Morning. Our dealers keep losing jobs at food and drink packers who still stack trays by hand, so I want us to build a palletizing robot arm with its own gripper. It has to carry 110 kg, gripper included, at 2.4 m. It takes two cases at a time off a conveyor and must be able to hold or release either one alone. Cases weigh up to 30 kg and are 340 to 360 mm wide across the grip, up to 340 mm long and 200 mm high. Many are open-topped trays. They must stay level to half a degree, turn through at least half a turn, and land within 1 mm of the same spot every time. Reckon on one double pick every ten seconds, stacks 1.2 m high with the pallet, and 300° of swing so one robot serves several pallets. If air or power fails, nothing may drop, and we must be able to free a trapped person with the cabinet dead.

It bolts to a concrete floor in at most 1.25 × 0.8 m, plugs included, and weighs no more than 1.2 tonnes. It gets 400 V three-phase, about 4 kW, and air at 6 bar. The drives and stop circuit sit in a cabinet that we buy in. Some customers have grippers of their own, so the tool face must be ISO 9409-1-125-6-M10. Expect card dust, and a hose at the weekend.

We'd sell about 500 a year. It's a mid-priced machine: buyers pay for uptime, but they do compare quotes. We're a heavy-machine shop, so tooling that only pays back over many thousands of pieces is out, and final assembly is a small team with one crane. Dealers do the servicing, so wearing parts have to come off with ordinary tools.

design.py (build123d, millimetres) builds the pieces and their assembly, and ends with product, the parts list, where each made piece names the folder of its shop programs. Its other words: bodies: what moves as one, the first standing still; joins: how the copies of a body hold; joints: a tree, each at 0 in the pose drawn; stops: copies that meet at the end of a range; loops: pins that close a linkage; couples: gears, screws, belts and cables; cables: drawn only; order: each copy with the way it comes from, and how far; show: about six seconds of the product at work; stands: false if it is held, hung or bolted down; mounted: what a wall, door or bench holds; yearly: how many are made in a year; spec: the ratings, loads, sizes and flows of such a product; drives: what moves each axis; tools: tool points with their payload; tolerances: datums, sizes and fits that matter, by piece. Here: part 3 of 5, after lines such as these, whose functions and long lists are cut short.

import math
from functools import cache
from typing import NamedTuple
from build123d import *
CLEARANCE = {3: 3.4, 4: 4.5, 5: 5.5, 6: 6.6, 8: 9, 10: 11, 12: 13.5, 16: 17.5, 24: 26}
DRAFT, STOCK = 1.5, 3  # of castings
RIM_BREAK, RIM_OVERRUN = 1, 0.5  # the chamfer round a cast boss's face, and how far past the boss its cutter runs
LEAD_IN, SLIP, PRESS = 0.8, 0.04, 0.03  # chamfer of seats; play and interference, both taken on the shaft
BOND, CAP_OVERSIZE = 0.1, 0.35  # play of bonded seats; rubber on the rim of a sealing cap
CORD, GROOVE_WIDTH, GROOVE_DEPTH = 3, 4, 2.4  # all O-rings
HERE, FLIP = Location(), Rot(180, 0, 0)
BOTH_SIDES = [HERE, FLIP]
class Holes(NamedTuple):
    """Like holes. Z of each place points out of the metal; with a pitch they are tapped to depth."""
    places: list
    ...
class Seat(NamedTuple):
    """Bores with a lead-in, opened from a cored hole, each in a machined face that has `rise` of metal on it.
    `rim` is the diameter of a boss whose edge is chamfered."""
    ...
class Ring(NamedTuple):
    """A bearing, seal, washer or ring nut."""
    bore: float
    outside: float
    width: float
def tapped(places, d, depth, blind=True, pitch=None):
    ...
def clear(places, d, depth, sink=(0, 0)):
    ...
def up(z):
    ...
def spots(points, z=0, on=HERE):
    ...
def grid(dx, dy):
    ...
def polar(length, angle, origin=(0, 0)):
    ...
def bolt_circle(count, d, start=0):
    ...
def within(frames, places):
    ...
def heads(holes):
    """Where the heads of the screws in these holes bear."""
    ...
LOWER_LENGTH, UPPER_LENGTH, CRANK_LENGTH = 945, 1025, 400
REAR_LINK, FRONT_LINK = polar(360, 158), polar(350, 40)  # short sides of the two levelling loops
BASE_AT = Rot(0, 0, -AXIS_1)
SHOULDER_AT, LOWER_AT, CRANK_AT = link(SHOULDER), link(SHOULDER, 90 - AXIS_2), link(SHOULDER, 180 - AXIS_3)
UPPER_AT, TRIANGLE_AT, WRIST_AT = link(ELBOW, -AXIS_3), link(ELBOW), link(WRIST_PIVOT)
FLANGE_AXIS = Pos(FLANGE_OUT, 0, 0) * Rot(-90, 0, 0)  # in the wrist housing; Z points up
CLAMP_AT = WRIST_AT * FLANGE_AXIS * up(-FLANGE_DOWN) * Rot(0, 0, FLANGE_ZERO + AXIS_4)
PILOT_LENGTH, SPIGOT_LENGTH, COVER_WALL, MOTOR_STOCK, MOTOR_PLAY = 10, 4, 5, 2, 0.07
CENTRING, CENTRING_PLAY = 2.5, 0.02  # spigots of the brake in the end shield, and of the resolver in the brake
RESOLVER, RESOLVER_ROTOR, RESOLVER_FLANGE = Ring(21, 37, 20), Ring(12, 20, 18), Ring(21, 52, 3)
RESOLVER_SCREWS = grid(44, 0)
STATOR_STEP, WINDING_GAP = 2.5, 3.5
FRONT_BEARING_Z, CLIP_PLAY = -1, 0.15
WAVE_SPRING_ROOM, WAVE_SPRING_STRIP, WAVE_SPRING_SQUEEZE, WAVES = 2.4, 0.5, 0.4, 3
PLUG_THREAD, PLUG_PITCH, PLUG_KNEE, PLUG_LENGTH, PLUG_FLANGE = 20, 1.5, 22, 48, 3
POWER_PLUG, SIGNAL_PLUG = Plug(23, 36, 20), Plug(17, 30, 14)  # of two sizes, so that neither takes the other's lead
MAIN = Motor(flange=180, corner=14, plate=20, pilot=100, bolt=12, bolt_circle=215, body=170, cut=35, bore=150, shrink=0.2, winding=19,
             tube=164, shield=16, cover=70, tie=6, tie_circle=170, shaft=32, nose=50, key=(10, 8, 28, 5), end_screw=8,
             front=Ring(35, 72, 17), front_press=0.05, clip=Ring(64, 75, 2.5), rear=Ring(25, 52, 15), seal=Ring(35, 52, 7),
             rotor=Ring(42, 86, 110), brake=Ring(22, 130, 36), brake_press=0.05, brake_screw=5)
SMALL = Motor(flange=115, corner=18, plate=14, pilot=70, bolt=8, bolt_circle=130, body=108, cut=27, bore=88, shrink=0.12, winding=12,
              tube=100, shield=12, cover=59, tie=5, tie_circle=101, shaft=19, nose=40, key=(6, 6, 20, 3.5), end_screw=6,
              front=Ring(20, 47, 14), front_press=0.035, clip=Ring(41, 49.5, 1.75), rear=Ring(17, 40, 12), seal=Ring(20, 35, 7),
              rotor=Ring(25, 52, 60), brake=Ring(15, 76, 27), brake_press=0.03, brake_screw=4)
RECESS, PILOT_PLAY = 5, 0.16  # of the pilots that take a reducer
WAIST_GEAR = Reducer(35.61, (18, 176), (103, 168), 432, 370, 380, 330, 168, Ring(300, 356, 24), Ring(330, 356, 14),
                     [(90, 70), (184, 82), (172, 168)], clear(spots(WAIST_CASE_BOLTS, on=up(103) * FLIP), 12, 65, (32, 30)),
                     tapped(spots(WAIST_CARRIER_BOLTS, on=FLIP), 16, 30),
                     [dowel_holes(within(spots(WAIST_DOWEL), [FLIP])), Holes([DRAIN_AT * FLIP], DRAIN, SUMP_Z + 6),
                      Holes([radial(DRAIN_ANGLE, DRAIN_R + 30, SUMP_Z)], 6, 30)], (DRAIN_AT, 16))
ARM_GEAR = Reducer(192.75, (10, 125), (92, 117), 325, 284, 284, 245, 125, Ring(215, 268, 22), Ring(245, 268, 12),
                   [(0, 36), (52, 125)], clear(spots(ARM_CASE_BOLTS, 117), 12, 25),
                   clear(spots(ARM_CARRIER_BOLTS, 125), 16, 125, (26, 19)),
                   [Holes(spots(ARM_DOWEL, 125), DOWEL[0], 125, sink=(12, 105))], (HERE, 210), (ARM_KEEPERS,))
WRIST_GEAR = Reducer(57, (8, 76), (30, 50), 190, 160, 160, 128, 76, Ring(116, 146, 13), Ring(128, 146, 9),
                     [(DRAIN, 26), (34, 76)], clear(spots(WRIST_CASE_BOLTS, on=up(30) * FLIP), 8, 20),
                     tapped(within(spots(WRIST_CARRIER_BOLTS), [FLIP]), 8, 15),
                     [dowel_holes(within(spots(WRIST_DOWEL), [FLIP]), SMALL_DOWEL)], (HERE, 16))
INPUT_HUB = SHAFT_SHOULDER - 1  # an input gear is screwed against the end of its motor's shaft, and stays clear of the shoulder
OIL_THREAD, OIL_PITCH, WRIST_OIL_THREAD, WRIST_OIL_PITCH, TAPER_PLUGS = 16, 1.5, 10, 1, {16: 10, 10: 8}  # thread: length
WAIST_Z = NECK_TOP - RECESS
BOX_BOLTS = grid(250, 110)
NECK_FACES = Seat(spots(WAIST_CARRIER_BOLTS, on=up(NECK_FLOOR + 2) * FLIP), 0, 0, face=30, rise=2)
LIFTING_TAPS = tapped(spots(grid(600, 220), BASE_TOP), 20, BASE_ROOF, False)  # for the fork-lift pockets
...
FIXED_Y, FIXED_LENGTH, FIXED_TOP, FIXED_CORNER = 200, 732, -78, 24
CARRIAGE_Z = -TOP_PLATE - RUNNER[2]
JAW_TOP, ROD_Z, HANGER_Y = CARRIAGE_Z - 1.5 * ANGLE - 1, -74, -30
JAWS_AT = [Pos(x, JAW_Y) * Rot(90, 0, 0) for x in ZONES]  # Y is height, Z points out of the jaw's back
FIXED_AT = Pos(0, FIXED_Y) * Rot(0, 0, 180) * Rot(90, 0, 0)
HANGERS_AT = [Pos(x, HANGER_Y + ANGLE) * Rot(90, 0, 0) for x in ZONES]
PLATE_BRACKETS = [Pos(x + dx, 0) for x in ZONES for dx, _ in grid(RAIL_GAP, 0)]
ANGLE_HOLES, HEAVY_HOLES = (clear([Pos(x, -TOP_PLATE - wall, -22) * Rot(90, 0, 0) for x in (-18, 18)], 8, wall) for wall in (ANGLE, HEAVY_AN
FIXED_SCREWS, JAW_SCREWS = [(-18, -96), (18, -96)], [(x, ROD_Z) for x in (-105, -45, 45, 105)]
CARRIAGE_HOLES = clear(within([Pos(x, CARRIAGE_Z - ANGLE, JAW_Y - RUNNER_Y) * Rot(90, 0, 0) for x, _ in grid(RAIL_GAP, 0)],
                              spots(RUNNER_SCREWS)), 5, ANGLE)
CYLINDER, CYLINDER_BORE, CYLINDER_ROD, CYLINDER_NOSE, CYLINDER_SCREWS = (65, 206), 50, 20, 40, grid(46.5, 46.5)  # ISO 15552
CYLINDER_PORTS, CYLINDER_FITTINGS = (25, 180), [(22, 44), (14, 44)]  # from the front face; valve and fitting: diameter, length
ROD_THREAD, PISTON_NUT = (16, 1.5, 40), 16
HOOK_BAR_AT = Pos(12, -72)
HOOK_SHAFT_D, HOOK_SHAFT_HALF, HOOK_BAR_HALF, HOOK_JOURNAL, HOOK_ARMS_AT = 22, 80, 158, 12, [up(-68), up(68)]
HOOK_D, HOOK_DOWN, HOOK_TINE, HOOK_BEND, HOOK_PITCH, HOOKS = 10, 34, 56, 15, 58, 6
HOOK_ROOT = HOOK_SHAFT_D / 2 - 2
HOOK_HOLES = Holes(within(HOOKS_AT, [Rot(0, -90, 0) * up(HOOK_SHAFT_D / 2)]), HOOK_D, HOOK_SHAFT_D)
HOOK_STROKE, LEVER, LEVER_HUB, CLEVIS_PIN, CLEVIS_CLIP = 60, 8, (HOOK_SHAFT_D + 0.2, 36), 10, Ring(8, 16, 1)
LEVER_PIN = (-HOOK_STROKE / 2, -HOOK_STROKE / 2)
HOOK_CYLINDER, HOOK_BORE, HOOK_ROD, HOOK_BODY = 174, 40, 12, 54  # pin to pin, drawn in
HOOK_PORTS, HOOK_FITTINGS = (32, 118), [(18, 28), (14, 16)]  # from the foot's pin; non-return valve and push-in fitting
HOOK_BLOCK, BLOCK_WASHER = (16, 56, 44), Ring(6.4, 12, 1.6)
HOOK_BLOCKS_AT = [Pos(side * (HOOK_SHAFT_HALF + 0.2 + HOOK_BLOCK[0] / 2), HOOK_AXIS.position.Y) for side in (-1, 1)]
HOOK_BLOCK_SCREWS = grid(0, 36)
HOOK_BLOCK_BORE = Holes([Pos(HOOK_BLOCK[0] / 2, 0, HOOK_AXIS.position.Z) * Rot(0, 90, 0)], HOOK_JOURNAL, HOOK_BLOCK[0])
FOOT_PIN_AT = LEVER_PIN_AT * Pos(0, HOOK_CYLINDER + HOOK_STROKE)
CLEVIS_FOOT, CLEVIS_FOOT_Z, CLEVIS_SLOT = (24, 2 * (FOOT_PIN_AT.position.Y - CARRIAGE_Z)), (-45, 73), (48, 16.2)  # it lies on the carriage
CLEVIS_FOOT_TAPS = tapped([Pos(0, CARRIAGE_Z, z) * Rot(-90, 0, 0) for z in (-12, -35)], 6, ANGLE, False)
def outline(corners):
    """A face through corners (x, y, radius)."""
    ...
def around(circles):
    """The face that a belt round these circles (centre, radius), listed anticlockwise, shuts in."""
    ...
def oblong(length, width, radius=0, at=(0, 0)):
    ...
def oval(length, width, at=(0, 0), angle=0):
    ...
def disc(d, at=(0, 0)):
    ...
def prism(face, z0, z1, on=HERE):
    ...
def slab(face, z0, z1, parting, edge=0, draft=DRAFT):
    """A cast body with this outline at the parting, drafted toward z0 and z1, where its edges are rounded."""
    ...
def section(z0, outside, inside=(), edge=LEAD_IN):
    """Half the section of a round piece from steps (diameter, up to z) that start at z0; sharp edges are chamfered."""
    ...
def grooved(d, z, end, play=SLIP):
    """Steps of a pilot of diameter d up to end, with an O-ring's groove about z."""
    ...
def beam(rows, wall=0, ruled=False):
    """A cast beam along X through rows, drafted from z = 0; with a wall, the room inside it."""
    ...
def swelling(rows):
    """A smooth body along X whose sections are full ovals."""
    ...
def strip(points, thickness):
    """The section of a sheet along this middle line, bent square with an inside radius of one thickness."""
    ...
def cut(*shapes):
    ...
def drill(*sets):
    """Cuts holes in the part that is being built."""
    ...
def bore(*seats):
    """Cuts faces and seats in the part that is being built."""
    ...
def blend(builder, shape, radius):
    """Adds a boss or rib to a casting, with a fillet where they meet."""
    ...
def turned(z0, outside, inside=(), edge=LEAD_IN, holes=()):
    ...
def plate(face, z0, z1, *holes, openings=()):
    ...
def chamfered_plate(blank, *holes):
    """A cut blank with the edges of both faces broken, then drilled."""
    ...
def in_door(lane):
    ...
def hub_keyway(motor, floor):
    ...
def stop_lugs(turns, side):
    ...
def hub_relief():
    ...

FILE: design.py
def boss(d, x, half):
    return slab(disc(d, (x, 0)), -half, half, 0)


@cache
def lower_arm_outside():
    with BuildPart() as arm:
        add(beam(LOWER_ROWS))
        add(slab(disc(DRUM_D), DRUM_IN, DRUM_OUT + STOCK, DRUM_IN))
        add([boss(HEAD_D, LOWER_LENGTH, HEAD_HALF + STOCK), *stop_lugs(LOWER_LUGS, 1)])
        add([slab(oblong(length, 30, 2, (x, top + STOCK - 15)), z0, z1, 0) for x, top, length, z0, z1 in BACK_PADS])
        add(FRONT_BOSS_AT * slab(disc(FRONT_BOSS + 8), -24, 0, -24, 3, 10))
        add(slab(oblong(*SIDE_PAD[:2], 14, SIDE_PAD_AT), SIDE_PAD[2] - 12, SIDE_PAD[2], SIDE_PAD[2] - 12, 2, 15))
        cut(hub_relief())
    return arm.part


@cache
def lower_arm_room():
    """The hollow of the arm, the arch over the crank's drum, and the two windows."""
    root = [(*row[:4], row[4] + LOWER_WALL - wall, row[5]) for row, wall in zip(LOWER_ROWS, ROOT_WALLS)]
    with BuildPart() as room:
        add(beam(root + LOWER_ROWS[len(root):], LOWER_WALL))
        split(bisect_by=Plane.YZ.offset(LOWER_ROOM_END), keep=Keep.BOTTOM)
        add(slab(disc(ARCH_D), -DRUM_OUT, DRUM_IN, -DRUM_OUT, ARCH_FILLET, 0))
        add(slab(oblong(*ARCH_LIP, 13, (0, -ARCH_D / 2 + 15)), -DRUM_OUT, DRUM_IN, -DRUM_OUT, 12, 0))
        add(prism(oval(*SIDE_WINDOW, SIDE_WINDOW_AT), -DRUM_OUT, 0))
        add(prism(oval(*BACK_WINDOW), 0, BACK_TOP + 40, Pos(BACK_WINDOW_X, 0) * BACK))
        x, y, z = ARM_SADDLE_AT.position
        cut(slab(oblong(*SADDLE_PAD[:2], 6, (x, y)), z, z + SADDLE_PAD[2], z + SADDLE_PAD[2], 2),
            LOWER_CLAMP_AT * slab(disc(CLAMP_BOSS + 4), -14, 0, -14, draft=8))
    return room.part


def core_hole(seat, half):
    """The cored hole through a pivot's boss."""
    at = seat.places[0].position
    return prism(disc(seat.cored, (at.X, at.Y)), -half - 25, half + 25)


def back_faces():
    """The milled faces on the lower arm's back: place, length, width."""
    return [(Pos(x, top, (z0 + z1) / 2) * BACK, length + 6, z1 - z0 + 16) for x, top, length, z0, z1 in BACK_PADS]


def back_edges():
    """The edges of those faces that run along the arm: middle, length."""
    return [(Pos(x, top, z), length) for x, top, length, *sides in BACK_PADS for z in sides]


def make_lower_arm():
    with BuildPart() as arm:
        add(lower_arm_outside())
        cut(lower_arm_room(), core_hole(HEAD_SEATS, HEAD_HALF))
        cut(*[prism(oblong(length, width, 10), 0, 2 * STOCK, place) for place, length, width in back_faces()])
        corner = outline([(*at, 0) for at in bolt_circle(4, 2 * RIM_BREAK)])
        cut(*[prism(corner, -length / 2 - 1, length / 2 + 1, place * Rot(0, 90, 0)) for place, length in back_edges()])
        bore(HUB_SEAT, HEAD_SEATS)
        drill(HEAD_DATUM, HUB_TAPS, HUB_DOWEL, LOWER_ZERO, ARM_BUFFER_TAPS, GUARD_TAPS, HARNESS_TAP, ARM_SADDLE_TAPS, SIDE_PAD_TAPS,
              FRONT_BOSS_TAP, LOWER_FIXTURE)
    return arm.part


def make_cable_guard():
    end, (high, low) = GUARD_LENGTH / 2, GUARD_HEIGHTS
    damper = GUARD_AT.inverse() * ARM_BUFFER_TAPS.places[1]
    with BuildPart() as guard:
        extrude(Plane.YZ * strip([(GUARD_FOOT, SHEET / 2), (SHEET / 2, SHEET / 2), (SHEET / 2, high)], SHEET), end, both=True)
        extrude(Plane.XZ * outline([(-end, 0, 0), (end, 0, 0), (end, low, 6), (-end, high, 6)]), GUARD_FOOT, both=True, mode=Mode.INTERSECT)
        cut(prism(disc(BUFFER[0] + 10), 0, SHEET, damper))
        drill(clear(spots(GUARD_SCREWS, SHEET), 6, SHEET), Holes(spots(GUARD_TIES, on=Rot(90, 0, 0)), GUARD_TIE, SHEET))
    return guard.part


def clip_groove(x):
    return prism(disc(DRIVE_CLIP.outside, (x, 0)), DRIVE_PIVOT.rings, DRIVE_PIVOT.rings + DRIVE_CLIP.width + CLIP_PLAY)


def on_neck(corners):
    """An outline that runs into the crank's neck with a fillet on either side."""
    with BuildSketch() as sketch:
        Circle(CRANK_NECK / 2)
        add(outline(corners))
        fillet([v for v in sketch.vertices() if v.Y > 1 and round(math.hypot(v.X, v.Y)) == CRANK_NECK / 2], CRANK_FILLET)
    return sketch.face()


@cache
def crank_outside():
    with BuildPart() as crank:
        rim = DRIVE_EYE_HALF + STOCK
        add(slab(disc(DRUM_D + 4), -DRUM_OUT - STOCK, -CRANK_FLOOR, -CRANK_FLOOR, 2.5))
        blend(crank, slab(disc(CRANK_NECK), -CRANK_FLOOR - 2, rim, 0), 10)
        add([slab(on_neck(CRANK_ARM), -CRANK_HALF, CRANK_HALF, 0, 4), slab(on_neck(CRANK_GUSSET), GUSSET_Z, 0, 0, 4)])
        add([boss(DRIVE_EYE_D, CRANK_LENGTH, rim), *stop_lugs(CRANK_LUGS, -1)])
        cut(slab(disc(CRANK_CUP), -CRANK_FLOOR, rim, rim, 12), FLIP * hub_relief())
    return crank.part


def make_crank():
    seats = drive_eye_seats(CRANK_LENGTH)
    with BuildPart() as crank:
        add(crank_outside())
        cut(core_hole(seats[0], DRIVE_EYE_HALF))
        bore(CRANK_SEAT, CRANK_RIM, *seats)
        cut(clip_groove(CRANK_LENGTH))
        drill(CRANK_TAPS, CRANK_DOWEL, CRANK_ZERO, CRANK_FIXTURE)
    return crank.part


ROD_ENDS = [HERE, Pos(LOWER_LENGTH, 0) * Rot(0, 0, 180)]


@cache
def drive_rod_outside():
    y, z = SHANK[0] / 2, SHANK[1] / 2
    rows = [(NECK[0], -y, y, NECK[2], 12), (NECK[1], -y, y, z, 12)]
    flute = slab(oval(*FLUTE[:2], (LOWER_LENGTH / 2, 0)), z - FLUTE[2], z + 1, z + 1, 4, 15)
    with BuildPart() as fork:
        add(slab(outline(FORK), -FORK_HALF, FORK_HALF, 0, 6))
        blend(fork, boss(FORK_BOSS + 2, 0, DRIVE_PIVOT.fork + STOCK), 2)
    with BuildPart() as rod:
        add(beam(rows + [(LOWER_LENGTH - x, *rest) for x, *rest in rows[::-1]], ruled=True))
        with Locations(*ROD_ENDS):
            add(fork.part)
        cut(*[side * flute for side in BOTH_SIDES])
    return rod.part


def fork_rooms():
    with BuildPart() as room:
        extrude(Plane.XZ * oblong(FORK_DEPTH + 75, 2 * FORK_GAP, 8, ((FORK_DEPTH - 75) / 2, 0)), 75, both=True)
        cut(*[side * slab(disc(FORK_PAD), FORK_FACE - STOCK, FORK_GAP, FORK_GAP, draft=10) for side in BOTH_SIDES])
        add(core_hole(FORK_SEATS, DRIVE_PIVOT.fork))
    return [end * room.part for end in ROD_ENDS]


def make_drive_rod():
    with BuildPart() as rod:
        add(drive_rod_outside())
        cut(*fork_rooms())
        bore(FORK_SEATS)
        cut(*[prism(disc(FORK_PAD), -FORK_FACE, FORK_FACE, end) for end in ROD_ENDS])
    return rod.part


def make_fork_thrust_washer():
    return plate(disc(FORK_THRUST.outside), 0, FORK_THRUST.width, openings=[disc(FORK_THRUST.bore)])


@cache
def upper_arm_outside():
    with BuildPart() as arm:
        add(beam(UPPER_ROWS))
        blend(arm, swelling(YOKE_ROWS), 12)
        add(slab(oval(HEAD_D + 64, HEAD_D + 4, (0, 30), 90), -EAR_OUT, EAR_OUT, 0, 6))
        add([boss(TIP_D, UPPER_LENGTH, TIP_HALF + STOCK), boss(DRIVE_EYE_D, -CRANK_LENGTH, DRIVE_EYE_HALF + STOCK)])
        add(slab(around(TAIL_WEB), -TAIL_WEB_HALF, TAIL_WEB_HALF, 0, 6))
        x, y = LIFTING_LUG_AT
        add(slab(around([((x, y), LIFTING_LUG[0] / 2), ((x + 30, y - 30), LIFTING_LUG[0] / 2 + 6)]), -LIFTING_LUG[1], LIFTING_LUG[1], 0, 3))
        add(OUTER_CLAMP_AT * slab(disc(CLAMP_BOSS + 14), -35, 0, -35, draft=12))
    return arm.part

@cache
def upper_arm_room():
    """The hollow of the arm with its windows, and the fork's slot for the lower arm."""
    with BuildPart() as room:
        add(beam(UPPER_ROWS, UPPER_WALL))
        split(bisect_by=Plane.YZ.offset(UPPER_ROOM[0]))
        split(bisect_by=Plane.YZ.offset(UPPER_ROOM[1]), keep=Keep.BOTTOM)
        add([slab(outline(FORK_SLOT), -EAR_IN, EAR_IN, 0, FORK_FILLET, 0), core_hole(EAR_SEATS, EAR_OUT),
             *(prism(oval(*size, at, angle), -EAR_OUT + 20, EAR_OUT - 20) for at, angle, size in UPPER_WINDOWS),
             prism(oval(*CABLE_WINDOW[2], *CABLE_WINDOW[:2]), -EAR_OUT + 20, 0)])
        cut(INNER_CLAMP_AT * slab(disc(CLAMP_BOSS + 6), -20, 0, -20, draft=8))
    return room.part


def make_upper_arm():
    seats = drive_eye_seats(-CRANK_LENGTH)
    with BuildPart() as arm:
        add(upper_arm_outside())
        cut(upper_arm_room(), core_hole(TIP_SEATS, TIP_HALF), core_hole(seats[0], DRIVE_EYE_HALF))
        bore(CAP_SEATS, EAR_SEATS, TIP_SEATS, *seats)
        cut(clip_groove(-CRANK_LENGTH))
        drill(TIP_DATUM, LIFTING_EYE, UPPER_FIXTURE, USER_TAPS, *UPPER_CLAMP_TAPS)
    return arm.part


def journal_steps():
    """Bearing seat, seal land, fit in the fork, relief and the ring nut's thread."""
    return [(ELBOW_BEARING.bore - 0.01, ELBOW_BEARING_Z + ELBOW_BEARING.width), (ELBOW_SEAL.bore, EAR_IN),
            (JOURNAL_D + PRESS, EAR_FACE - 4), (RING_NUT.bore - 4, EAR_FACE + 1), (RING_NUT.bore, JOURNAL_END)]


def journal_bore(end):
    return [(CLEARANCE[TIE_ROD_D], end - JOURNAL_POCKET[1]), (JOURNAL_POCKET[0], end)]


def make_left_journal():
    return turned(JOURNAL_START, journal_steps(), journal_bore(JOURNAL_END))


def make_right_journal():
    """It runs on past the fork and carries the triangle."""
    nut = TRIANGLE_BEARINGS_Z[1] + ELBOW_BEARING.width
    return turned(JOURNAL_START, [*journal_steps(), (ELBOW_SEAL.bore, TRIANGLE_BEARINGS_Z[0]), (ELBOW_BEARING.bore - 0.01, nut - 3),
                                  (TRIANGLE_NUT.bore - 3, nut + 1), (TRIANGLE_NUT.bore, JOURNAL_TIP)], journal_bore(JOURNAL_TIP))


def make_elbow_spacer(stock=0):
    end = ELBOW_SPACER.width / 2 + stock
    return turned(-end, [(ELBOW_SPACER.outside, end)], [(ELBOW_SPACER.bore, end)])


def make_tie_rod():
    return turned(TIE_ROD_ENDS[0], [(TIE_ROD_D, TIE_ROD_ENDS[1])], edge=1.5)


def make_elbow_cap():
    return turned(0, [(ELBOW_CAP.outside - BOND, ELBOW_CAP.width)], [(ELBOW_CAP.bore, ELBOW_CAP.width - 3), (0, ELBOW_CAP.width)])


def pivot_tap(pivot):
    return tapped([up(pivot.end)], 12, 22)


def pivot_shaft_blank(pivot):
    return turned(-pivot.fork - pivot.rim, [(pivot.head, -pivot.fork), (PIVOT_D - 0.02, -pivot.rings), (PIVOT_JOURNAL - 0.01, pivot.end)])


def make_drive_shaft(pivot=DRIVE_PIVOT, *holes):
    with BuildPart() as shaft:
        add(pivot_shaft_blank(pivot))
        drill(pivot_tap(pivot), *holes)
    return shaft.part


def make_drive_cup(pivot=DRIVE_PIVOT):
    inside = [(PIVOT_JOURNAL, pivot.end + pivot.gap), (CLEARANCE[12], pivot.top - pivot.sunk)] + [(20, pivot.top)] * bool(pivot.sunk)
    return turned(pivot.rings, [(PIVOT_D - 0.02, pivot.fork + pivot.lift), (pivot.head, pivot.top)], inside)


def make_wrist_shaft():
    return make_drive_shaft(WRIST_SHAFT, SHAFT_HEAD_HOLES)


def make_wrist_cup():
    return make_drive_cup(WRIST_SHAFT)


# ---------------------------------------------------------------- levelling linkage

@cache
def triangle_outside():
    web = slab(around(TRIANGLE), *WEB_Z, WEB_PARTING, 5)
    with BuildPart() as triangle:
        add(web)
        add(slab(disc(TRIANGLE_HUB), TRIANGLE_HUB_Z[0] - STOCK, TRIANGLE_HUB_Z[1] + STOCK, WEB_PARTING))
        add([slab(disc(TRIANGLE_PAD, at), *TRIANGLE_PAD_Z, WEB_PARTING, 7) for at in (REAR_LINK, FRONT_LINK)])
        blend(triangle, slab(disc(PIN_BOSS + 4, REAR_LINK), WEB_PARTING, REAR_PIN_FACE + STOCK, WEB_PARTING), 6)
        blend(triangle, slab(disc(PIN_BOSS, FRONT_LINK), FRONT_PIN_FACE - STOCK, WEB_PARTING, WEB_PARTING), 6)
        for ends, width, crests, draft in TRIANGLE_RIBS:
            with BuildPart() as ribbed:
                add(web)
                blend(ribbed, slab(around([(end, width / 2) for end in ends]), *crests, WEB_PARTING, 4, draft), 3)
        for z0, z1, mouth in ((WEB_Z[0], WEB_PARTING, WEB_Z[0]), (WEB_PARTING, WEB_Z[1], WEB_Z[1])):
            cut(slab(oval(*TRIANGLE_SLOT, TRIANGLE_SLOT_AT), z0, z1, mouth, draft=8))
    return triangle.part


def triangle_core():
    return prism(disc(TRIANGLE_SEATS[0].cored), TRIANGLE_HUB_Z[0] - 25, TRIANGLE_HUB_Z[1] + 25)


def make_triangle():
    with BuildPart() as triangle:
        add(triangle_outside())
        cut(triangle_core())
        bore(*TRIANGLE_SEATS, pin_seats(TRIANGLE_PINS))
        drill(TRIANGLE_DATUM, pin_taps(TRIANGLE_PINS[:1]), PAD_TAP, TRIANGLE_FIXTURE)
    return triangle.part


def make_rod_pin():
    top = ROD_BEARING_Z + ROD_BEARING.width - 0.3
    return turned(-PIN_SPIGOT, [(PIN_D + PRESS, 0), (PIN_COLLAR, ROD_BEARING_Z), (ROD_BEARING.bore + 0.01, top)], [(CLEARANCE[10], top)], 0.5)


def rod_eye_blank():
    clip = ROD_BEARING_Z + ROD_BEARING.width
    return turned(EYE_FROM, [(EYE_D, EYE_TO)], [(ROD_SEAL.outside, ROD_BEARING_Z), (ROD_BEARING.outside, clip),
                                                (ROD_CLIP.outside, clip + ROD_CLIP.width + CLIP_PLAY), (ROD_BEARING.outside, EYE_TO)])


EYE_SOCKET_SEAT = Seat([ROD_IN_EYE], 0, 0, face=ROD_D + 0.2, rise=EYE_D / 2 - EYE_SOCKET)


def make_rod_eye():
    with BuildPart() as eye:
        add(rod_eye_blank())
        bore(EYE_SOCKET_SEAT)
    return eye.part


def make_rear_rod(centres=LOWER_LENGTH):
    with BuildPart() as rod:
        with BuildSketch():
            Circle(ROD_D / 2)
            Circle(ROD_D / 2 - ROD_WALL, mode=Mode.SUBTRACT)
        extrude(amount=centres - 2 * EYE_SOCKET)
    return rod.part


def make_front_rod():
    return make_rear_rod(UPPER_LENGTH)


# ---------------------------------------------------------------- wrist

@cache
def wrist_casting():
    with BuildPart() as wrist:
        add(prism(disc(BARREL_D), BARREL_Z[0] - STOCK, BARREL_Z[1], FLANGE_AXIS))
        fillet(wrist.edges().group_by(Axis.Y)[-1], 14)
        for shape, side in ((RIGHT_SIDE, 1), (LEFT_SIDE, -1)):
            add(slab(outline(shape), *sorted(side * z for z in SIDE_Z), side * SIDE_PARTING, SIDE_EDGE))
        add([side * slab(disc(EAR_BOSS), SIDE_PARTING, WRIST_SHAFT.fork + STOCK, SIDE_PARTING) for side in BOTH_SIDES])
        add([prism(disc(CLAMP_BOSS - 2), -10, 0, place) for place in BARREL_CLAMP_TAPS.places])
        blend(wrist, slab(disc(PIN_BOSS + 2, FRONT_LINK), SIDE_PARTING, HORN_FACE + STOCK, SIDE_PARTING), 4)
        blend(wrist, slab(around(HORN_RIB), SIDE_Z[1] - 2, HORN_RIB_TOP, SIDE_Z[1] - 2, 2.5, 20), 3)
        cut(prism(disc(BARREL_SEAT.cored), BARREL_Z[0] - STOCK, WRIST_MOTOR_Z - STOCK, FLANGE_AXIS),
            prism(oblong(MOTOR_DOOR[0], *MOTOR_DOOR), WRIST_MOTOR_Z - STOCK, 0, FLANGE_AXIS), core_hole(WRIST_EAR_SEATS, WRIST_SHAFT.fork))
    return wrist.part


def make_wrist_housing():
    with BuildPart() as wrist:
        add(wrist_casting())
        bore(BARREL_SEAT, WRIST_EAR_SEATS, pin_seats([HORN_PIN]))
        drill(BARREL_TAPS, FLOOR_TAPS, pin_taps([HORN_PIN]), POST_TAPS, BRACKET_TAPS, WRIST_FIXTURE, SHAFT_HEAD_TAPS,
              WRIST_CLAMP_TAP, BARREL_CLAMP_TAPS, BARREL_OIL, BARREL_WAYS, BARREL_ZERO)
    return wrist.part


def wrist_adapter_blank():
    return turned(-ADAPTER, grooved(WRIST_GEAR.pilot, -ADAPTER / 2, 0, PILOT_PLAY), [(SMALL.pilot, 0)])


def make_wrist_adapter():
    with BuildPart() as adapter:
        add(wrist_adapter_blank())
        drill(ADAPTER_HOLES, ADAPTER_TAPS)
    return adapter.part


def tool_disc_blank():
    return turned(0, [(DISC_D - SLIP, DISC_FLOOR + RECESS)], [DISC_PILOT, (0, DISC_FLOOR), (WRIST_GEAR.carrier, DISC_FLOOR + RECESS)])


def make_tool_disc():
    with BuildPart() as tool_disc:
        add(tool_disc_blank())
        drill(DISC_HOLES, DISC_TAPS, DISC_DOWEL, DISC_DRAIN, DISC_PINS)
    return tool_disc.part


def make_tool_spigot():
    top = DISC_PILOT[1] - 2
    return turned(-TOOL_SPIGOT.width, [(TOOL_SPIGOT.outside + 2 * PRESS, 0), (DISC_PILOT[0] - SLIP, top)], [(TOOL_SPIGOT.bore, top)])


def square_tube(size, wall):
    with BuildSketch() as tube:
        Rectangle(size, size)
        Rectangle(size - 2 * wall, size - 2 * wall, mode=Mode.SUBTRACT)
    return tube.face()


def make_hose_post():
    with BuildPart() as post:
        extrude(square_tube(POST, POST_WALL), POST_LENGTH)
        drill(POST_HOLES, STAY_HOLES)
    return post.part


STAY_CLAMP_TAPS = tapped([place * FLIP * Rot(0, 0, 90) for place in spots(STAY_CLAMPS)], 8, STAY, False)


def make_hose_stay():
    return plate(outline(STAY_SHAPE), 0, STAY, STAY_TAPS, STAY_CLAMP_TAPS)


def make_cable_bracket():
    x, z = BRACKET_X[1] - BRACKET / 2, SIDE_Z[0] - BRACKET / 2
    with BuildPart() as bracket:
        extrude(Plane.XZ.offset(-BRACKET_Y[1]) * strip([(BRACKET_X[0], z), (x, z), (x, BRACKET_TIP)], BRACKET), BRACKET_Y[1] - BRACKET_Y[0])
        relief = outline([(BRACKET_X[0], BRACKET_Y[0], 0), (x - 28, BRACKET_Y[0], 0), (x - 28, BRACKET_LEG, 12), (BRACKET_X[0], BRACKET_LEG, 0)])
        extrude(relief, BRACKET_TIP, mode=Mode.SUBTRACT)
        drill(clear(spots(BRACKET_SCREWS, SIDE_Z[0]), 6, BRACKET), COUPLING_TAP)
    return bracket.part


# ---------------------------------------------------------------- clamp

def under(places):
    """The points of the top plate's upper face that lie over or under these places."""
    return [Pos(place.position.X, place.position.Y) for place in places]


HANGER_SCREWS_AT, HEAVY_SCREWS_AT = within(HANGERS_AT, ANGLE_HOLES.places), within(within([FIXED_AT], PLATE_BRACKETS), HEAVY_HOLES.places)
BEAM_SCREWS_AT = within(BEAMS_AT, heads(BEAM_HOLES)) + within(CROSS_BEAMS_AT, heads(CROSS_HOLES))
TOP_TAPS = [tapped(under(BEAM_SCREWS_AT + HANGER_SCREWS_AT + HEAVY_SCREWS_AT), 8, TOP_PLATE, False),
            tapped(under(within(RAILS_AT, RAIL_HOLES.places)), 5, TOP_PLATE, False)]
TOP_HOLES, TOP_DOWEL = clear(under(DISC_TAPS.places), 10, TOP_PLATE), Holes(under(DISC_DOWEL.places), DISC_DOWEL.d, TOP_PLATE)
TOP_CENTRE = Holes([HERE], TOOL_SPIGOT.outside, TOP_PLATE)


def top_plate_blank():
    return plate(oblong(TOP_LENGTH, TOP_Y[1] - TOP_Y[0], 10, (0, sum(TOP_Y) / 2)), -TOP_PLATE, 0,
                 openings=[oblong(*TOP_WINDOW, 20, at) for at in TOP_WINDOWS])


def make_top_plate():
    return chamfered_plate(top_plate_blank(), *TOP_TAPS, TOP_HOLES, TOP_DOWEL, TOP_CENTRE)


def frame_beam(length, *holes):
    with BuildPart() as tube:
        extrude(up(BEAM / 2) * (Plane.YZ * square_tube(BEAM, BEAM_WALL)), length / 2, both=True)
        drill(*holes)
    return tube.part


def make_long_beam():
    return frame_beam(BEAM_LENGTH, BEAM_HOLES, BEAM_TAPS)


def make_cross_beam():
    return frame_beam(CROSS_LENGTH, CROSS_HOLES, CROSS_TAPS)


def angle_section(down, across, wall):
    """Its heel is the origin."""
    return outline([(0, 0, 0), (-down, 0, 0), (-down, -wall, 0), (-wall, -wall, wall / 2), (-wall, -across, 0), (0, -across, 0)])


def angle(length, top, down, across, holes, wall=ANGLE):
    """A length of angle: one leg hangs on z = 0 to wall, the other lies under y = top and points to -z."""
    with BuildPart() as piece:
        extrude(Plane.YZ * (Pos(top, wall) * angle_section(down, across, wall)), length / 2, both=True)
        drill(*holes)
    return piece.part


CARRIAGE_DRILLING = [CARRIAGE_HOLES, clear(spots(JAW_SCREWS, ANGLE), 8, ANGLE), clear([Pos(0, ROD_Z, ANGLE)], ROD_THREAD[0], ANGLE),
                     CLEVIS_FOOT_TAPS]
BRACKET_DRILLING = [HEAVY_HOLES, clear(spots(FIXED_SCREWS, HEAVY_ANGLE), 8, HEAVY_ANGLE)]
HANGER_DRILLING = [ANGLE_HOLES, clear(spots(CYLINDER_SCREWS, ANGLE, Pos(0, ROD_Z)), 8, ANGLE), Holes([Pos(0, ROD_Z, ANGLE)], CYLINDER_NOSE, ANGLE)]


def make_carriage():
    return angle(CARRIAGE_LENGTH, CARRIAGE_Z, ANGLE_SHORT, ANGLE_LONG, CARRIAGE_DRILLING)


def make_plate_bracket():
    return angle(HANGER_LENGTH, -TOP_PLATE, ANGLE_LONG, HEAVY_SHORT, BRACKET_DRILLING, HEAVY_ANGLE)


def make_cylinder_hanger():
    return angle(HANGER_LENGTH, -TOP_PLATE, ANGLE_LONG, ANGLE_SHORT, HANGER_DRILLING)


FIXED_TAPS = tapped(within(PLATE_BRACKETS, spots(FIXED_SCREWS)), 8, PLATE, False)
JAW_DRILLING = [tapped(spots(JAW_SCREWS), 8, PLATE, False), clear([Pos(0, ROD_Z)], ROD_THREAD[0], PLATE),
                tapped(within(HOOK_BLOCKS_AT, spots(HOOK_BLOCK_SCREWS)), 6, PLATE, False)]


def plate_outline(length, top, corner):
    half = [(length / 2, PLATE_BOTTOM, 6), (length / 2, top - corner, 12), (length / 2 - corner, top, 12)]
    return outline(half + [(-x, y, r) for x, y, r in half[::-1]])


def fixed_plate_blank():
    return plate(plate_outline(FIXED_LENGTH, FIXED_TOP, FIXED_CORNER), -PLATE, 0)


def make_fixed_plate():
    return chamfered_plate(fixed_plate_blank(), FIXED_TAPS)


def jaw_plate_blank():
    return plate(plate_outline(JAW_LENGTH, JAW_TOP, JAW_CORNER), -PLATE, 0)


def make_jaw_plate():
    return chamfered_plate(jaw_plate_blank(), *JAW_DRILLING)


def make_grip_pad():
    return plate(oblong(JAW_LENGTH - 6, PAD_TOP - PLATE_BOTTOM - 6, 6, (0, (PAD_TOP + PLATE_BOTTOM) / 2)), -PLATE - PAD, -PLATE)


def make_hose_bracket():
    with BuildPart() as bracket:
        extrude(Plane.YZ * strip(HOSE_BRACKET, BRACKET), HOSE_BRACKET_WIDTH / 2, both=True)
        drill(clear(spots(BEAM_MOUNT_SCREWS, BRACKET), 5, BRACKET), HOSE_BRACKET_TAP)
    return bracket.part


def make_hook_shaft():
    end = HOOK_SHAFT_HALF + HOOK_BLOCK[0]
    return turned(-end, [(HOOK_JOURNAL - 0.08, -HOOK_SHAFT_HALF), (HOOK_SHAFT_D, HOOK_SHAFT_HALF), (HOOK_JOURNAL - 0.08, end)], edge=0.5)


def make_hook_bar():
    return plate(disc(HOOK_SHAFT_D), -HOOK_BAR_HALF, HOOK_BAR_HALF, HOOK_HOLES)


def make_hook_arm():
    ends = [(0, 0), tuple(HOOK_BAR_AT.position)[:2]]
    return plate(around([(end, LEVER_HUB[1] / 2) for end in ends]), -LEVER / 2, LEVER / 2, openings=[disc(LEVER_HUB[0], end) for end in ends])


def make_hook():
    with BuildPart() as hook:
        with BuildLine():
            FilletPolyline((HOOK_ROOT, 0), (-HOOK_DOWN, 0), (-HOOK_DOWN, -HOOK_TINE), radius=HOOK_BEND)
        with BuildSketch(Plane.YZ.offset(HOOK_ROOT)):
            Circle(HOOK_D / 2)
        sweep()
    return hook.part


LEVER_HOLE = Holes([Pos(*LEVER_PIN, LEVER / 2)], CLEVIS_PIN, LEVER)


def make_hook_lever():
    return plate(around([((0, 0), LEVER_HUB[1] / 2), (LEVER_PIN, CLEVIS_PIN + 1)]), -LEVER / 2, LEVER / 2, LEVER_HOLE, openings=[disc(LEVER_HUB[0])])


HOOK_BLOCK_HOLES = clear(spots(HOOK_BLOCK_SCREWS, HOOK_BLOCK[2]), 6, HOOK_BLOCK[2])


def make_hook_bearing():
    return plate(oblong(*HOOK_BLOCK[:2]), 0, HOOK_BLOCK[2], HOOK_BLOCK_HOLES, HOOK_BLOCK_BORE)


CLEVIS_FOOT_HOLES = clear(within(CLEVIS_FOOT_TAPS.places, [up(CLEVIS_FOOT[1])]), 6, CLEVIS_FOOT[1])
CLEVIS_FOOT_BORE = Holes([FOOT_PIN_AT * up(CLEVIS_FOOT[0] / 2)], CLEVIS_PIN, CLEVIS_FOOT[0])
CLEVIS_SLOT_AT = FOOT_PIN_AT * Rot(-90, 0, 0) * up(-CLEVIS_FOOT[1] / 2)


def make_clevis_foot():
    with BuildPart() as foot:
        add(prism(oblong(*CLEVIS_FOOT, at=(0, FOOT_PIN_AT.position.Y)), *CLEVIS_FOOT_Z))
        cut(prism(oval(*CLEVIS_SLOT), 0, CLEVIS_FOOT[1], CLEVIS_SLOT_AT))
        drill(CLEVIS_FOOT_HOLES, CLEVIS_FOOT_BORE)
    return foot.part


# ---------------------------------------------------------------- bought parts

CAP_HEADS = {3: (5.5, 2.5), 4: (7, 3), 5: (8.5, 4), 6: (10, 5), 8: (13, 6), 10: (16, 8), 12: (18, 10), 16: (24, 14), 20: (30, 17)}
VALVE_BLOCK, JUNCTION_BOX, UNIT_FOOT = (100, 56, 84), (100, 76, 52), 4
COUPLING, POWER_INSERT, EARTH_TAB = (56, 46, 72), 24, 10


def hexagon(across):
    return outline([(*polar(across / math.sqrt(3), 60 * k), 0) for k in range(6)])


def socket_head(d, length, head, height, key):
    with BuildPart() as piece:
        revolve(section(-length, [(d, 0), (head, height)], edge=round(d / 14, 1)))
        extrude(up(height) * hexagon(key), -0.55 * d, mode=Mode.SUBTRACT)
    return piece.part


def cap_screw(d, length):
    return socket_head(d, length, CAP_HEADS[d][0], d, CAP_HEADS[d][1])


def button_screw(d, length):
    with BuildPart() as screw:
        revolve(section(-length, [(d, 0), (1.75 * d, 0.55 * d)], edge=0))
        fillet(screw.edges().sort_by(Axis.Z)[-1], 0.47 * d)
        extrude(up(0.55 * d) * hexagon(2 * d / 3), -0.35 * d, mode=Mode.SUBTRACT)
    return screw.part


def hex_part(across, height, z0, outside, hole=0):
    """A hexagon on z = 0 and a round body: bolts, nuts and panel fittings."""
    with BuildPart() as piece:
        extrude(hexagon(across), height)
        revolve(section(z0, outside, edge=0.5))
        if hole:
            Hole(hole / 2)
    return piece.part


def ring(size, edge=0.3):
    return turned(0, [(size.outside, size.width)], [(size.bore, size.width)], edge)


def raceway(size):
    return round(size.bore + 0.32 * (size.outside - size.bore), 1)


def race_steps(size, play=0):
    """The rolling elements are drawn as a band on the inner ring."""
    band = round(size.bore + 0.72 * (size.outside - size.bore), 1)
    return [(raceway(size) + 6 * play, size.width / 4 - play), (band + 2 * play, 3 * size.width / 4 + play), (raceway(size) + 6 * play, size.width)]


def inner_ring(size):
    return turned(0, race_steps(size), [(size.bore, size.width)], 0.3)


def outer_ring(size):
    return turned(0, [(size.outside, size.width)], race_steps(size, 0.1), 0.3)


def lip_seal(size):
    return turned(0, [(size.outside, size.width)], [(size.bore, 2.5), (size.outside - 4, size.width)], 0.3)


def sealing_cap(size):
    return turned(0, [(size.outside + CAP_OVERSIZE, size.width)], [(size.bore, size.width - 1.5), (0, size.width)], 0.5)


def face_ring(bore_d):
    with BuildPart() as piece:
        Torus((bore_d + CORD) / 2, CORD / 2)
    return piece.part


def o_ring(pilot):
    return face_ring(pilot - 5)


def dowel(size):
    return turned(0, [size], edge=size[0] / 10)


def set_screw(d, length):
    with BuildPart() as screw:
        revolve(section(-length, [(d, 0)], edge=0.5))
        extrude(hexagon(d / 2), -0.4 * length, mode=Mode.SUBTRACT)
    return screw.part


def taper_plug(d):
    return set_screw(d, TAPER_PLUGS[d])


def circlip(size, gap):
    with BuildPart() as piece:
        add(ring(size, 0))
        extrude(oblong(size.outside, gap, at=(size.outside / 2, 0)), size.width, mode=Mode.SUBTRACT)
    return piece.part

def ring_nut(size):
    with BuildPart() as piece:
        revolve(section(0, [(size.outside - 8, 1.5), (size.outside, size.width)], [(size.bore, size.width)], 0.5))
        with PolarLocations(size.outside / 2, 4):
            Box(6, 7, 2 * size.width, mode=Mode.SUBTRACT)
    return piece.part


def stator(m):
    """Laminations with an end winding on each side."""
    winding, gap, stack = m.throat - 2 * WINDING_GAP, m.rotor.outside + 1.6, m.rotor.width
    return turned(-m.winding, [(winding, 0), (m.bore + m.shrink, stack), (winding, stack + m.winding)],
                  [(gap + 5, 0), (gap, stack), (gap + 5, stack + m.winding)], 0.5)


def wave_spring(m):
    rise = WAVE_SPRING_ROOM + WAVE_SPRING_SQUEEZE - WAVE_SPRING_STRIP
    rims = [Edge.make_spline([(*polar(d / 2, a), rise * math.sin(math.radians(WAVES * a / 2)) ** 2) for a in range(0, 360, 15)], periodic=True)
            for d in (m.shield_bore + 1, m.rear.outside - 0.6)]
    with BuildPart() as spring:
        add(Solid.extrude(Face.make_surface_from_curves(*rims), (0, 0, WAVE_SPRING_STRIP)))
    return spring.part


def resolver_taps(m):
    return tapped(spots(RESOLVER_SCREWS, m.brake.width), 3, 7)


def brake_body(m):
    bore_d, outside, width = m.brake
    return turned(-CENTRING, [(m.shield_bore - CENTRING_PLAY, 0), (outside, width)],
                  [(bore_d + 11, 5), (outside - 24, 13), (bore_d + 11, width - CENTRING - 0.5), (RESOLVER.outside, width)], 0.3,
                  [clear(spots(m.brake_screws, width), m.brake_screw, width), resolver_taps(m), Holes(spots([m.lead_way], width), 10, width)])


def brake_disc(m):
    hub = m.brake.bore + 10
    return turned(1, [(hub, 5.2), (m.brake.outside - 26, 12.8), (hub, 20)], [(m.brake.bore, 20)], 0.3)


def resolver_stator():
    steps = [(RESOLVER.outside - CENTRING_PLAY, 0), (RESOLVER_FLANGE.outside, RESOLVER_FLANGE.width), (RESOLVER.outside, RESOLVER.width)]
    return turned(-CENTRING, steps, [(RESOLVER.bore, RESOLVER.width)], 0.3,
                  [clear(spots(RESOLVER_SCREWS, RESOLVER_FLANGE.width), 3, RESOLVER_FLANGE.width)])


def parallel_key(m):
    return plate(oval(m.key[2], m.key[0]), 0, m.key[1])


def angled_plug(size):
    body = size.thread + 3
    with BuildPart() as plug:
        revolve(section(-8, [(size.hole - 0.2, 0), (body, PLUG_KNEE + body / 2 + 2)], edge=1.5))
        extrude(oblong(size.flange, size.flange, 3), PLUG_FLANGE)
        add(prism(disc(size.thread), 0, PLUG_LENGTH, up(PLUG_KNEE) * Rot(0, 90, 0)))
        drill(clear(spots(size.screws, PLUG_FLANGE), 3, PLUG_FLANGE))
    return plug.part


def panel_socket(size):
    return hex_part(27, 5, -14, [(PLUG_THREAD, 1), (size.thread, 22), (size.thread + 5, 62)])


def power_socket():
    length, width = POWER_SOCKET_HOLE
    with BuildPart() as socket:
        extrude(oblong(length + 30, width + 9, 3), 6)
        extrude(oblong(length + 6, width + 7, 6), 84, taper=2)
        extrude(oblong(length - 3, width - 3, 3), -POWER_INSERT)
        drill(clear(spots(POWER_SOCKET_SCREWS, 6), 4, 6))
    return socket.part


def entry_frame():
    return plate(oblong(*ENTRY[:2], 6), 0, ENTRY[2], clear(spots(ENTRY_SCREWS, ENTRY[2]), 5, ENTRY[2]),
                 openings=[disc(d, in_door(lane)) for lane, d in HARNESS.items()])


def earth_tab():
    with BuildPart() as tab:
        extrude(oblong(8, 12, 1, (0, 5.6)), 0.8)
        extrude(oblong(6.3, 0.8), EARTH_TAB)
    return tab.part


def earth_lug():
    out, d, height = EARTH_BARREL
    with BuildPart() as lug:
        extrude(around([((0, 0), EARTH_LUG.outside / 2), ((out, 0), d / 2 + 0.5)]), EARTH_LUG.width, dir=(0, 0, 1))
        extrude(disc(d, (out, 0)), height)
        Hole(EARTH_LUG.bore / 2)
    return lug.part


def footed_unit(size, screws, d, foot):
    """A closed unit on a foot with two screw holes."""
    length, width, height = size
    x, y = screws[1]
    with BuildPart() as unit:
        extrude(oblong(length, width, 5), height)
        fillet(unit.edges().group_by(Axis.Z)[-1], 2)
        extrude(oblong(2 * x + 4 * d, 2 * y + 4 * d, 3), foot)
        drill(clear(spots(screws, foot), d, foot))
    return unit.part


def valve_block():
    with BuildPart() as block:
        add(footed_unit(VALVE_BLOCK, CROSS_MOUNT_SCREWS, 5, UNIT_FOOT))
        with Locations(up(VALVE_BLOCK[2])), GridLocations(VALVE_BLOCK[0] / 4, 1, 3, 1):
            Box(2, VALVE_BLOCK[1], VALVE_BLOCK[2], mode=Mode.SUBTRACT)
    return block.part


def regulator():
    with BuildPart() as unit:
        extrude(oblong(44, 30, 3), UNIT_FOOT)
        extrude(oblong(16, 30, 3), 50)
        add([prism(oblong(42, 42, 4, (0, 32)), 22, 64), prism(disc(32, (0, 32)), 60, 96)])
        add(prism(disc(40), 0, 44, Pos(0, 32, 43) * Rot(0, -90, 0)))
        drill(clear(spots(BEAM_MOUNT_SCREWS, UNIT_FOOT), 5, UNIT_FOOT))
    return unit.part


def hose_clamp():
    with BuildPart() as clamp:
        extrude(oblong(HOSE_CLAMP.width - 2, 26), HOSE_CLAMP_AXIS - HOSE_CLAMP.bore / 2 - 2)
        add(up(HOSE_CLAMP_AXIS) * Rot(0, 90, 0) * up(-HOSE_CLAMP.width / 2) * ring(HOSE_CLAMP, 1.5))
        extrude(disc(STUD[0]), -STUD[1])
    return clamp.part


def conduit_gland():
    half = HOSE_CLAMP.width / 2
    with BuildPart() as gland:
        add(hose_clamp())
        with Locations(up(HOSE_CLAMP_AXIS) * Rot(0, -90, 0)):
            add(turned(-half, [(HOSE_CLAMP.bore + 4, half), (GLAND.outside, half + GLAND.width)], [(GLAND.bore, half + GLAND.width)], 2))
    return gland.part


def tool_coupling():
    with BuildPart() as coupling:
        extrude(oblong(*COUPLING[:2], 6), COUPLING[2])
        extrude(disc(STUD[0]), -STUD[1])
    return coupling.part


def reducer_case(gear):
    """The case with its ring of pins, which the cycloidal discs roll in."""
    low, high = gear.bearings_z[0] + gear.bearing.width, gear.bearings_z[1]
    pins = gear.bearing.outside - 10
    with BuildPart() as case:
        revolve(section(gear.case[0], [(gear.body - PILOT_PLAY, gear.flange[0]), (gear.rim, gear.flange[1]),
                                       *grooved(gear.pilot, gear.case[1] - 4, gear.case[1], PILOT_PLAY)],
                        [(gear.bearing.outside, low), (pins, high), (gear.bearing.outside, gear.case[1])]))
        add([prism(disc(pins // 32, at), low + 1, high - 1) for at in bolt_circle(40, pins, 4.5)])
        drill(gear.case_holes, *gear.keepers)
    return case.part


def reducer_carrier(gear):
    low, high = gear.bearings_z[0], gear.bearings_z[1] + gear.bearing.width
    shoulder = raceway(gear.bearing) - 1
    place, ring_bore = gear.face_ring
    with BuildPart() as carrier:
        revolve(section(0, [(gear.carrier - PILOT_PLAY, RECESS + 2), (gear.carrier, low - 3), (shoulder, low), (gear.bearing.bore, high),
                            (shoulder, gear.length)], gear.hollow))
        cut(place * ring(Ring(ring_bore + CORD - GROOVE_WIDTH, ring_bore + CORD + GROOVE_WIDTH, GROOVE_DEPTH), 0))
        drill(gear.carrier_holes)
        for way in gear.ways:
            drill(way)
    return carrier.part


def input_gear(m, end, steps):
    with BuildPart() as gear:
        revolve(section(end, steps, [(CLEARANCE[m.end_screw], -m.nose), (m.shaft, INPUT_HUB)], 0.2))
        cut(hub_keyway(m, -m.nose))
    return gear.part


SLEEVE_TAPS = tapped(spots(WHEEL_BOLTS, WHEEL_Z), 8, 18)


def waist_sleeve():
    (_, floor), (collar, roof), (journal, _) = WAIST_GEAR.hollow
    return turned(WAIST_Z + floor + 0.1, [(collar - 0.2, WAIST_Z + roof - 0.1), (journal - 0.2, WHEEL_Z), (WHEEL_BORE - SLIP, WHEEL_Z + 12)],
                  [(TUBE.outside + 4, WHEEL_Z + 12)], holes=[SLEEVE_TAPS])


RUNNER_TAPS = tapped(spots(RUNNER_SCREWS, RUNNER[2]), 5, 7)
CYLINDER_TAPS = tapped(spots(CYLINDER_SCREWS), 8, 16)
PISTON_Z, HOOK_PISTON_Z, HOOK_BODY_Z = (-55, -35), (37, 52), (22, 127)
ROD_SHOULDER = HANGER_Y + ANGLE - JAW_Y - PLATE
DOWN_THE_ROD = Rot(90, 0, 0)


def runner_block():
    with BuildPart() as block:
        add(prism(oblong(*RUNNER[:2], 2), 4.6, RUNNER[2]))
        extrude(oblong(RAIL[0] + 0.1, RUNNER[1]), RAIL[2] + 0.05, mode=Mode.SUBTRACT)
        add([prism(oblong(3.9, RUNNER[1], at=at), 7.05, 10.95) for at in grid(RAIL[0], 0)])
        drill(RUNNER_TAPS)
    return block.part


def guide_rail():
    with BuildPart() as rail:
        extrude(oblong(*RAIL[:2]), RAIL[2])
        cut(*[prism(oblong(4, RAIL[1], at=at), 7, 11) for at in grid(RAIL[0], 0)])
        drill(RAIL_HOLES)
    return rail.part


def clamp_cylinder():
    size, length = CYLINDER
    with BuildPart() as barrel:
        extrude(oblong(size, size, 6), -length)
        extrude(disc(CYLINDER_NOSE - 0.1), 18)
        add([prism(disc(d), 0, out, Pos(size / 2, 0, -port) * Rot(0, 90, 0)) for port, (d, out) in zip(CYLINDER_PORTS, CYLINDER_FITTINGS)])
        revolve(section(PISTON_Z[0] - JAW_STROKE, [(CYLINDER_BORE, PISTON_Z[1]), (CYLINDER_ROD + 0.1, 18)], edge=0), mode=Mode.SUBTRACT)
        drill(CYLINDER_TAPS)
    return barrel.part


def clamp_piston():
    return turned(PISTON_Z[0], [(CYLINDER_BORE - 0.1, PISTON_Z[1]), (CYLINDER_ROD, ROD_SHOULDER),
                                (ROD_THREAD[0], ROD_SHOULDER + ROD_THREAD[2])], edge=0.3)


def hook_cylinder():
    with BuildPart() as barrel:
        extrude(oblong(22, 34, 6, (0, -6)), 8, both=True)
        add(prism(oblong(HOOK_BODY, HOOK_BODY, 8), *HOOK_BODY_Z, DOWN_THE_ROD))
        add([prism(disc(d), 0, out, Pos(0, -port, HOOK_BODY / 2)) for port, (d, out) in zip(HOOK_PORTS, HOOK_FITTINGS)])
        cut(DOWN_THE_ROD * turned(HOOK_PISTON_Z[0], [(HOOK_BORE, HOOK_PISTON_Z[1] + HOOK_STROKE), (HOOK_ROD + 0.1, HOOK_BODY_Z[1])], edge=0))
        Hole(CLEVIS_PIN / 2)
    return barrel.part


def hook_piston():
    with BuildPart() as piston:
        add(DOWN_THE_ROD * turned(HOOK_PISTON_Z[0], [(HOOK_BORE - 0.1, HOOK_PISTON_Z[1]), (HOOK_ROD, HOOK_CYLINDER - 38)], edge=0.3))
        extrude(oblong(20, 56, 3, (0, 16 - HOOK_CYLINDER)), 12, both=True)
        extrude(oblong(24, 68, at=(0, -HOOK_CYLINDER)), LEVER / 2 + 0.4, both=True, mode=Mode.SUBTRACT)
        with Locations((0, -HOOK_CYLINDER)):
            Hole(CLEVIS_PIN / 2)
    return piston.part


def clevis_pin():
    return turned(-16, [(CLEVIS_PIN - 0.05, -13.15), (CLEVIS_CLIP.bore, -12.1), (CLEVIS_PIN - 0.05, 12), (CLEVIS_PIN + 4, 15)], edge=0.3)


# ---------------------------------------------------------------- where each copy sits, and what it moves with

def on(body, *places):
    return [(body, place) for place in places]


def each(mounts, *places):
    """These places in each of several like mounts."""
    return [(body, frame * place) for body, frame in mounts for place in places or [HERE]]


def motor_copies(name, m, still, turning):
    front, rear = up(FRONT_BEARING_Z), up(m.shield_z - SPIGOT_LENGTH)
    parts = {"flange": each(still), "housing": each(still, up(m.plate)), "end shield": each(still, up(m.shield_z)),
             "cover": each(still, up(m.cover_z)), "stator": each(still, up(m.stack_z)), "seal": each(still, up(m.seal.width - PILOT_LENGTH) * FLIP),
             "O-ring": each(still, up(-PILOT_LENGTH / 2)), "front bearing outer": each(still, front), "rear bearing outer": each(still, rear),
             "brake": each(still, up(m.brake_z)), "resolver": each(still, up(m.resolver_z)),
             "circlip": each(still, front * up(m.front.width)), "bearing O-ring": each(still, rear * up(m.rear.width / 2)),
             "wave spring": each(still, rear * up(m.rear.width - WAVE_SPRING_SQUEEZE / 2)),
             "power plug": each(still, up(m.cover_z) * m.plugs[POWER_PLUG]), "signal plug": each(still, up(m.cover_z) * m.plugs[SIGNAL_PLUG]),
             "shaft": each(turning), "rotor": each(turning, up(m.stack_z)), "key": each(turning, m.key_at),
             "front bearing inner": each(turning, front), "rear bearing inner": each(turning, rear),
             "brake disc": each(turning, up(m.brake_z)), "resolver rotor": each(turning, up(m.resolver_z + 1))}
    return {f"{name} {part}": places for part, places in parts.items()}


def motor_screws(name, m, still, lengths):
    seats = {"screw": (m.bolt, spots(m.bolts, m.plate)), "tie screw": (m.tie, spots(m.ties, m.cover_z + m.cover)),
             "brake screw": (m.brake_screw, spots(m.brake_screws, m.resolver_z)),
             "resolver screw": (3, spots(RESOLVER_SCREWS, m.resolver_z + RESOLVER_FLANGE.width)),
             "plug screw": (3, within([up(m.cover_z)], within(m.plug_screws, [up(PLUG_FLANGE)])))}
    return {f"{name} {part}": (d, length, each(still, *places)) for (part, (d, places)), length in zip(seats.items(), lengths)}


BASE, BOX, LOWER, UPPER = on("base", BASE_AT), on("base", BOX_AT), on("lower arm", LOWER_AT), on("upper arm", UPPER_AT)
WRIST, CLAMP, COVERS = on("wrist", WRIST_AT), on("flange", CLAMP_AT), on("frame", *COVERS_AT)
MOTORS, ROTORS = on("frame", *MOTORS_AT), list(zip(("rotor 1", "rotor 2", "rotor 3"), MOTORS_AT))
WRIST_MOTOR, WRIST_ROTOR = on("wrist", WRIST_MOTOR_AT), on("rotor 4", WRIST_MOTOR_AT)
REDUCERS = {"Waist": (WAIST_GEAR, on("frame", up(WAIST_Z)), each(BASE, up(WAIST_Z))),
            "Arm": (ARM_GEAR, on("frame", *ARM_CASES_AT), list(zip(("lower arm", "crank"), ARM_CARRIERS_AT))),
            "Wrist": (WRIST_GEAR, on("wrist", WRIST_CASE_AT), on("flange", WRIST_CARRIER_AT))}
PINS = list(zip(("frame", "triangle", "triangle", "wrist"), ROD_ENDS_AT))
EYES = list(zip(("rear rod", "rear rod", "front rod", "front rod"), ROD_ENDS_AT))
FORKS, DRIVE_EYES = on("drive rod", *DRIVE_PIVOTS_AT), list(zip(("crank", "upper arm"), DRIVE_PIVOTS_AT))
ELBOW_BEARINGS = within(BOTH_SIDES, [up(ELBOW_BEARING_Z)]) + [up(z) for z in TRIANGLE_BEARINGS_Z]
WRIST_BEARINGS = within(BOTH_SIDES, [up(WRIST_SHAFT.rings - WRIST_BEARING.width)])
SADDLES = on("frame", SHOULDER_AT * FRAME_SADDLE_AT) + each(LOWER, ARM_SADDLE_AT)
PAD_WASHER = on("triangle", TRIANGLE_AT * Pos(*FRONT_LINK, TRIANGLE_PAD_Z[1]))
STAYS = each(WRIST, POST_AT * STAY_AT)
JAWS, HOOK_ROWS, HOOK_BARRELS, HOOK_PISTONS = ([(f"{body} {k}", CLAMP_AT * jaw) for k, jaw in enumerate(JAWS_AT, 1)]
                                               for body in ("jaw", "hooks", "hook cylinder", "hook piston"))
REGULATOR_AT, HOSE_BRACKET_AT = (beam_at * mount for beam_at, mount in zip(BEAMS_AT, BEAM_MOUNTS))
CONDUIT_CLAMP_AT = HOSE_BRACKET_AT * HOSE_BRACKET_TAP.places[0]
CONDUIT_END_AT = Pos((CONDUIT_CLAMP_AT * up(HOSE_CLAMP_AXIS)).position)
VALVES_AT, JUNCTION_AT = within(CROSS_BEAMS_AT, [CROSS_MOUNT])
BLOCK_WASHERS = each(JAWS, *within(HOOK_BLOCKS_AT, HOOK_BLOCK_HOLES.places))
WAIST_WASHERS, ARM_WASHERS = each(BASE, *NECK_FACES.places), each(REDUCERS["Arm"][2], *heads(ARM_GEAR.carrier_holes))
ROD_BEARING_TOP = ROD_BEARING_Z + ROD_BEARING.width
EARTH_LUGS = each(BOX, *within(EARTHS_AT, [up(SHEET)])) + each(BASE, *EARTH_TAP.places)

# Reducers are held by class 12.9, the rest by 8.8. Screws, studs and ring nuts on what moves go in with threadlocker.
SCREWS = {  # thread, length, places
    **motor_screws("Motor", MAIN, MOTORS, (35, 260, 45, 8, 8)),
    **motor_screws("Wrist motor", SMALL, WRIST_MOTOR, (25, 180, 35, 8, 8)),
    "Lifting screw": (20, 25, each(BASE, *LIFTING_TAPS.places)),
    "Box screw": (8, 16, each(BOX, *spots(BOX_BOLTS, on=BOX_FRONT))),
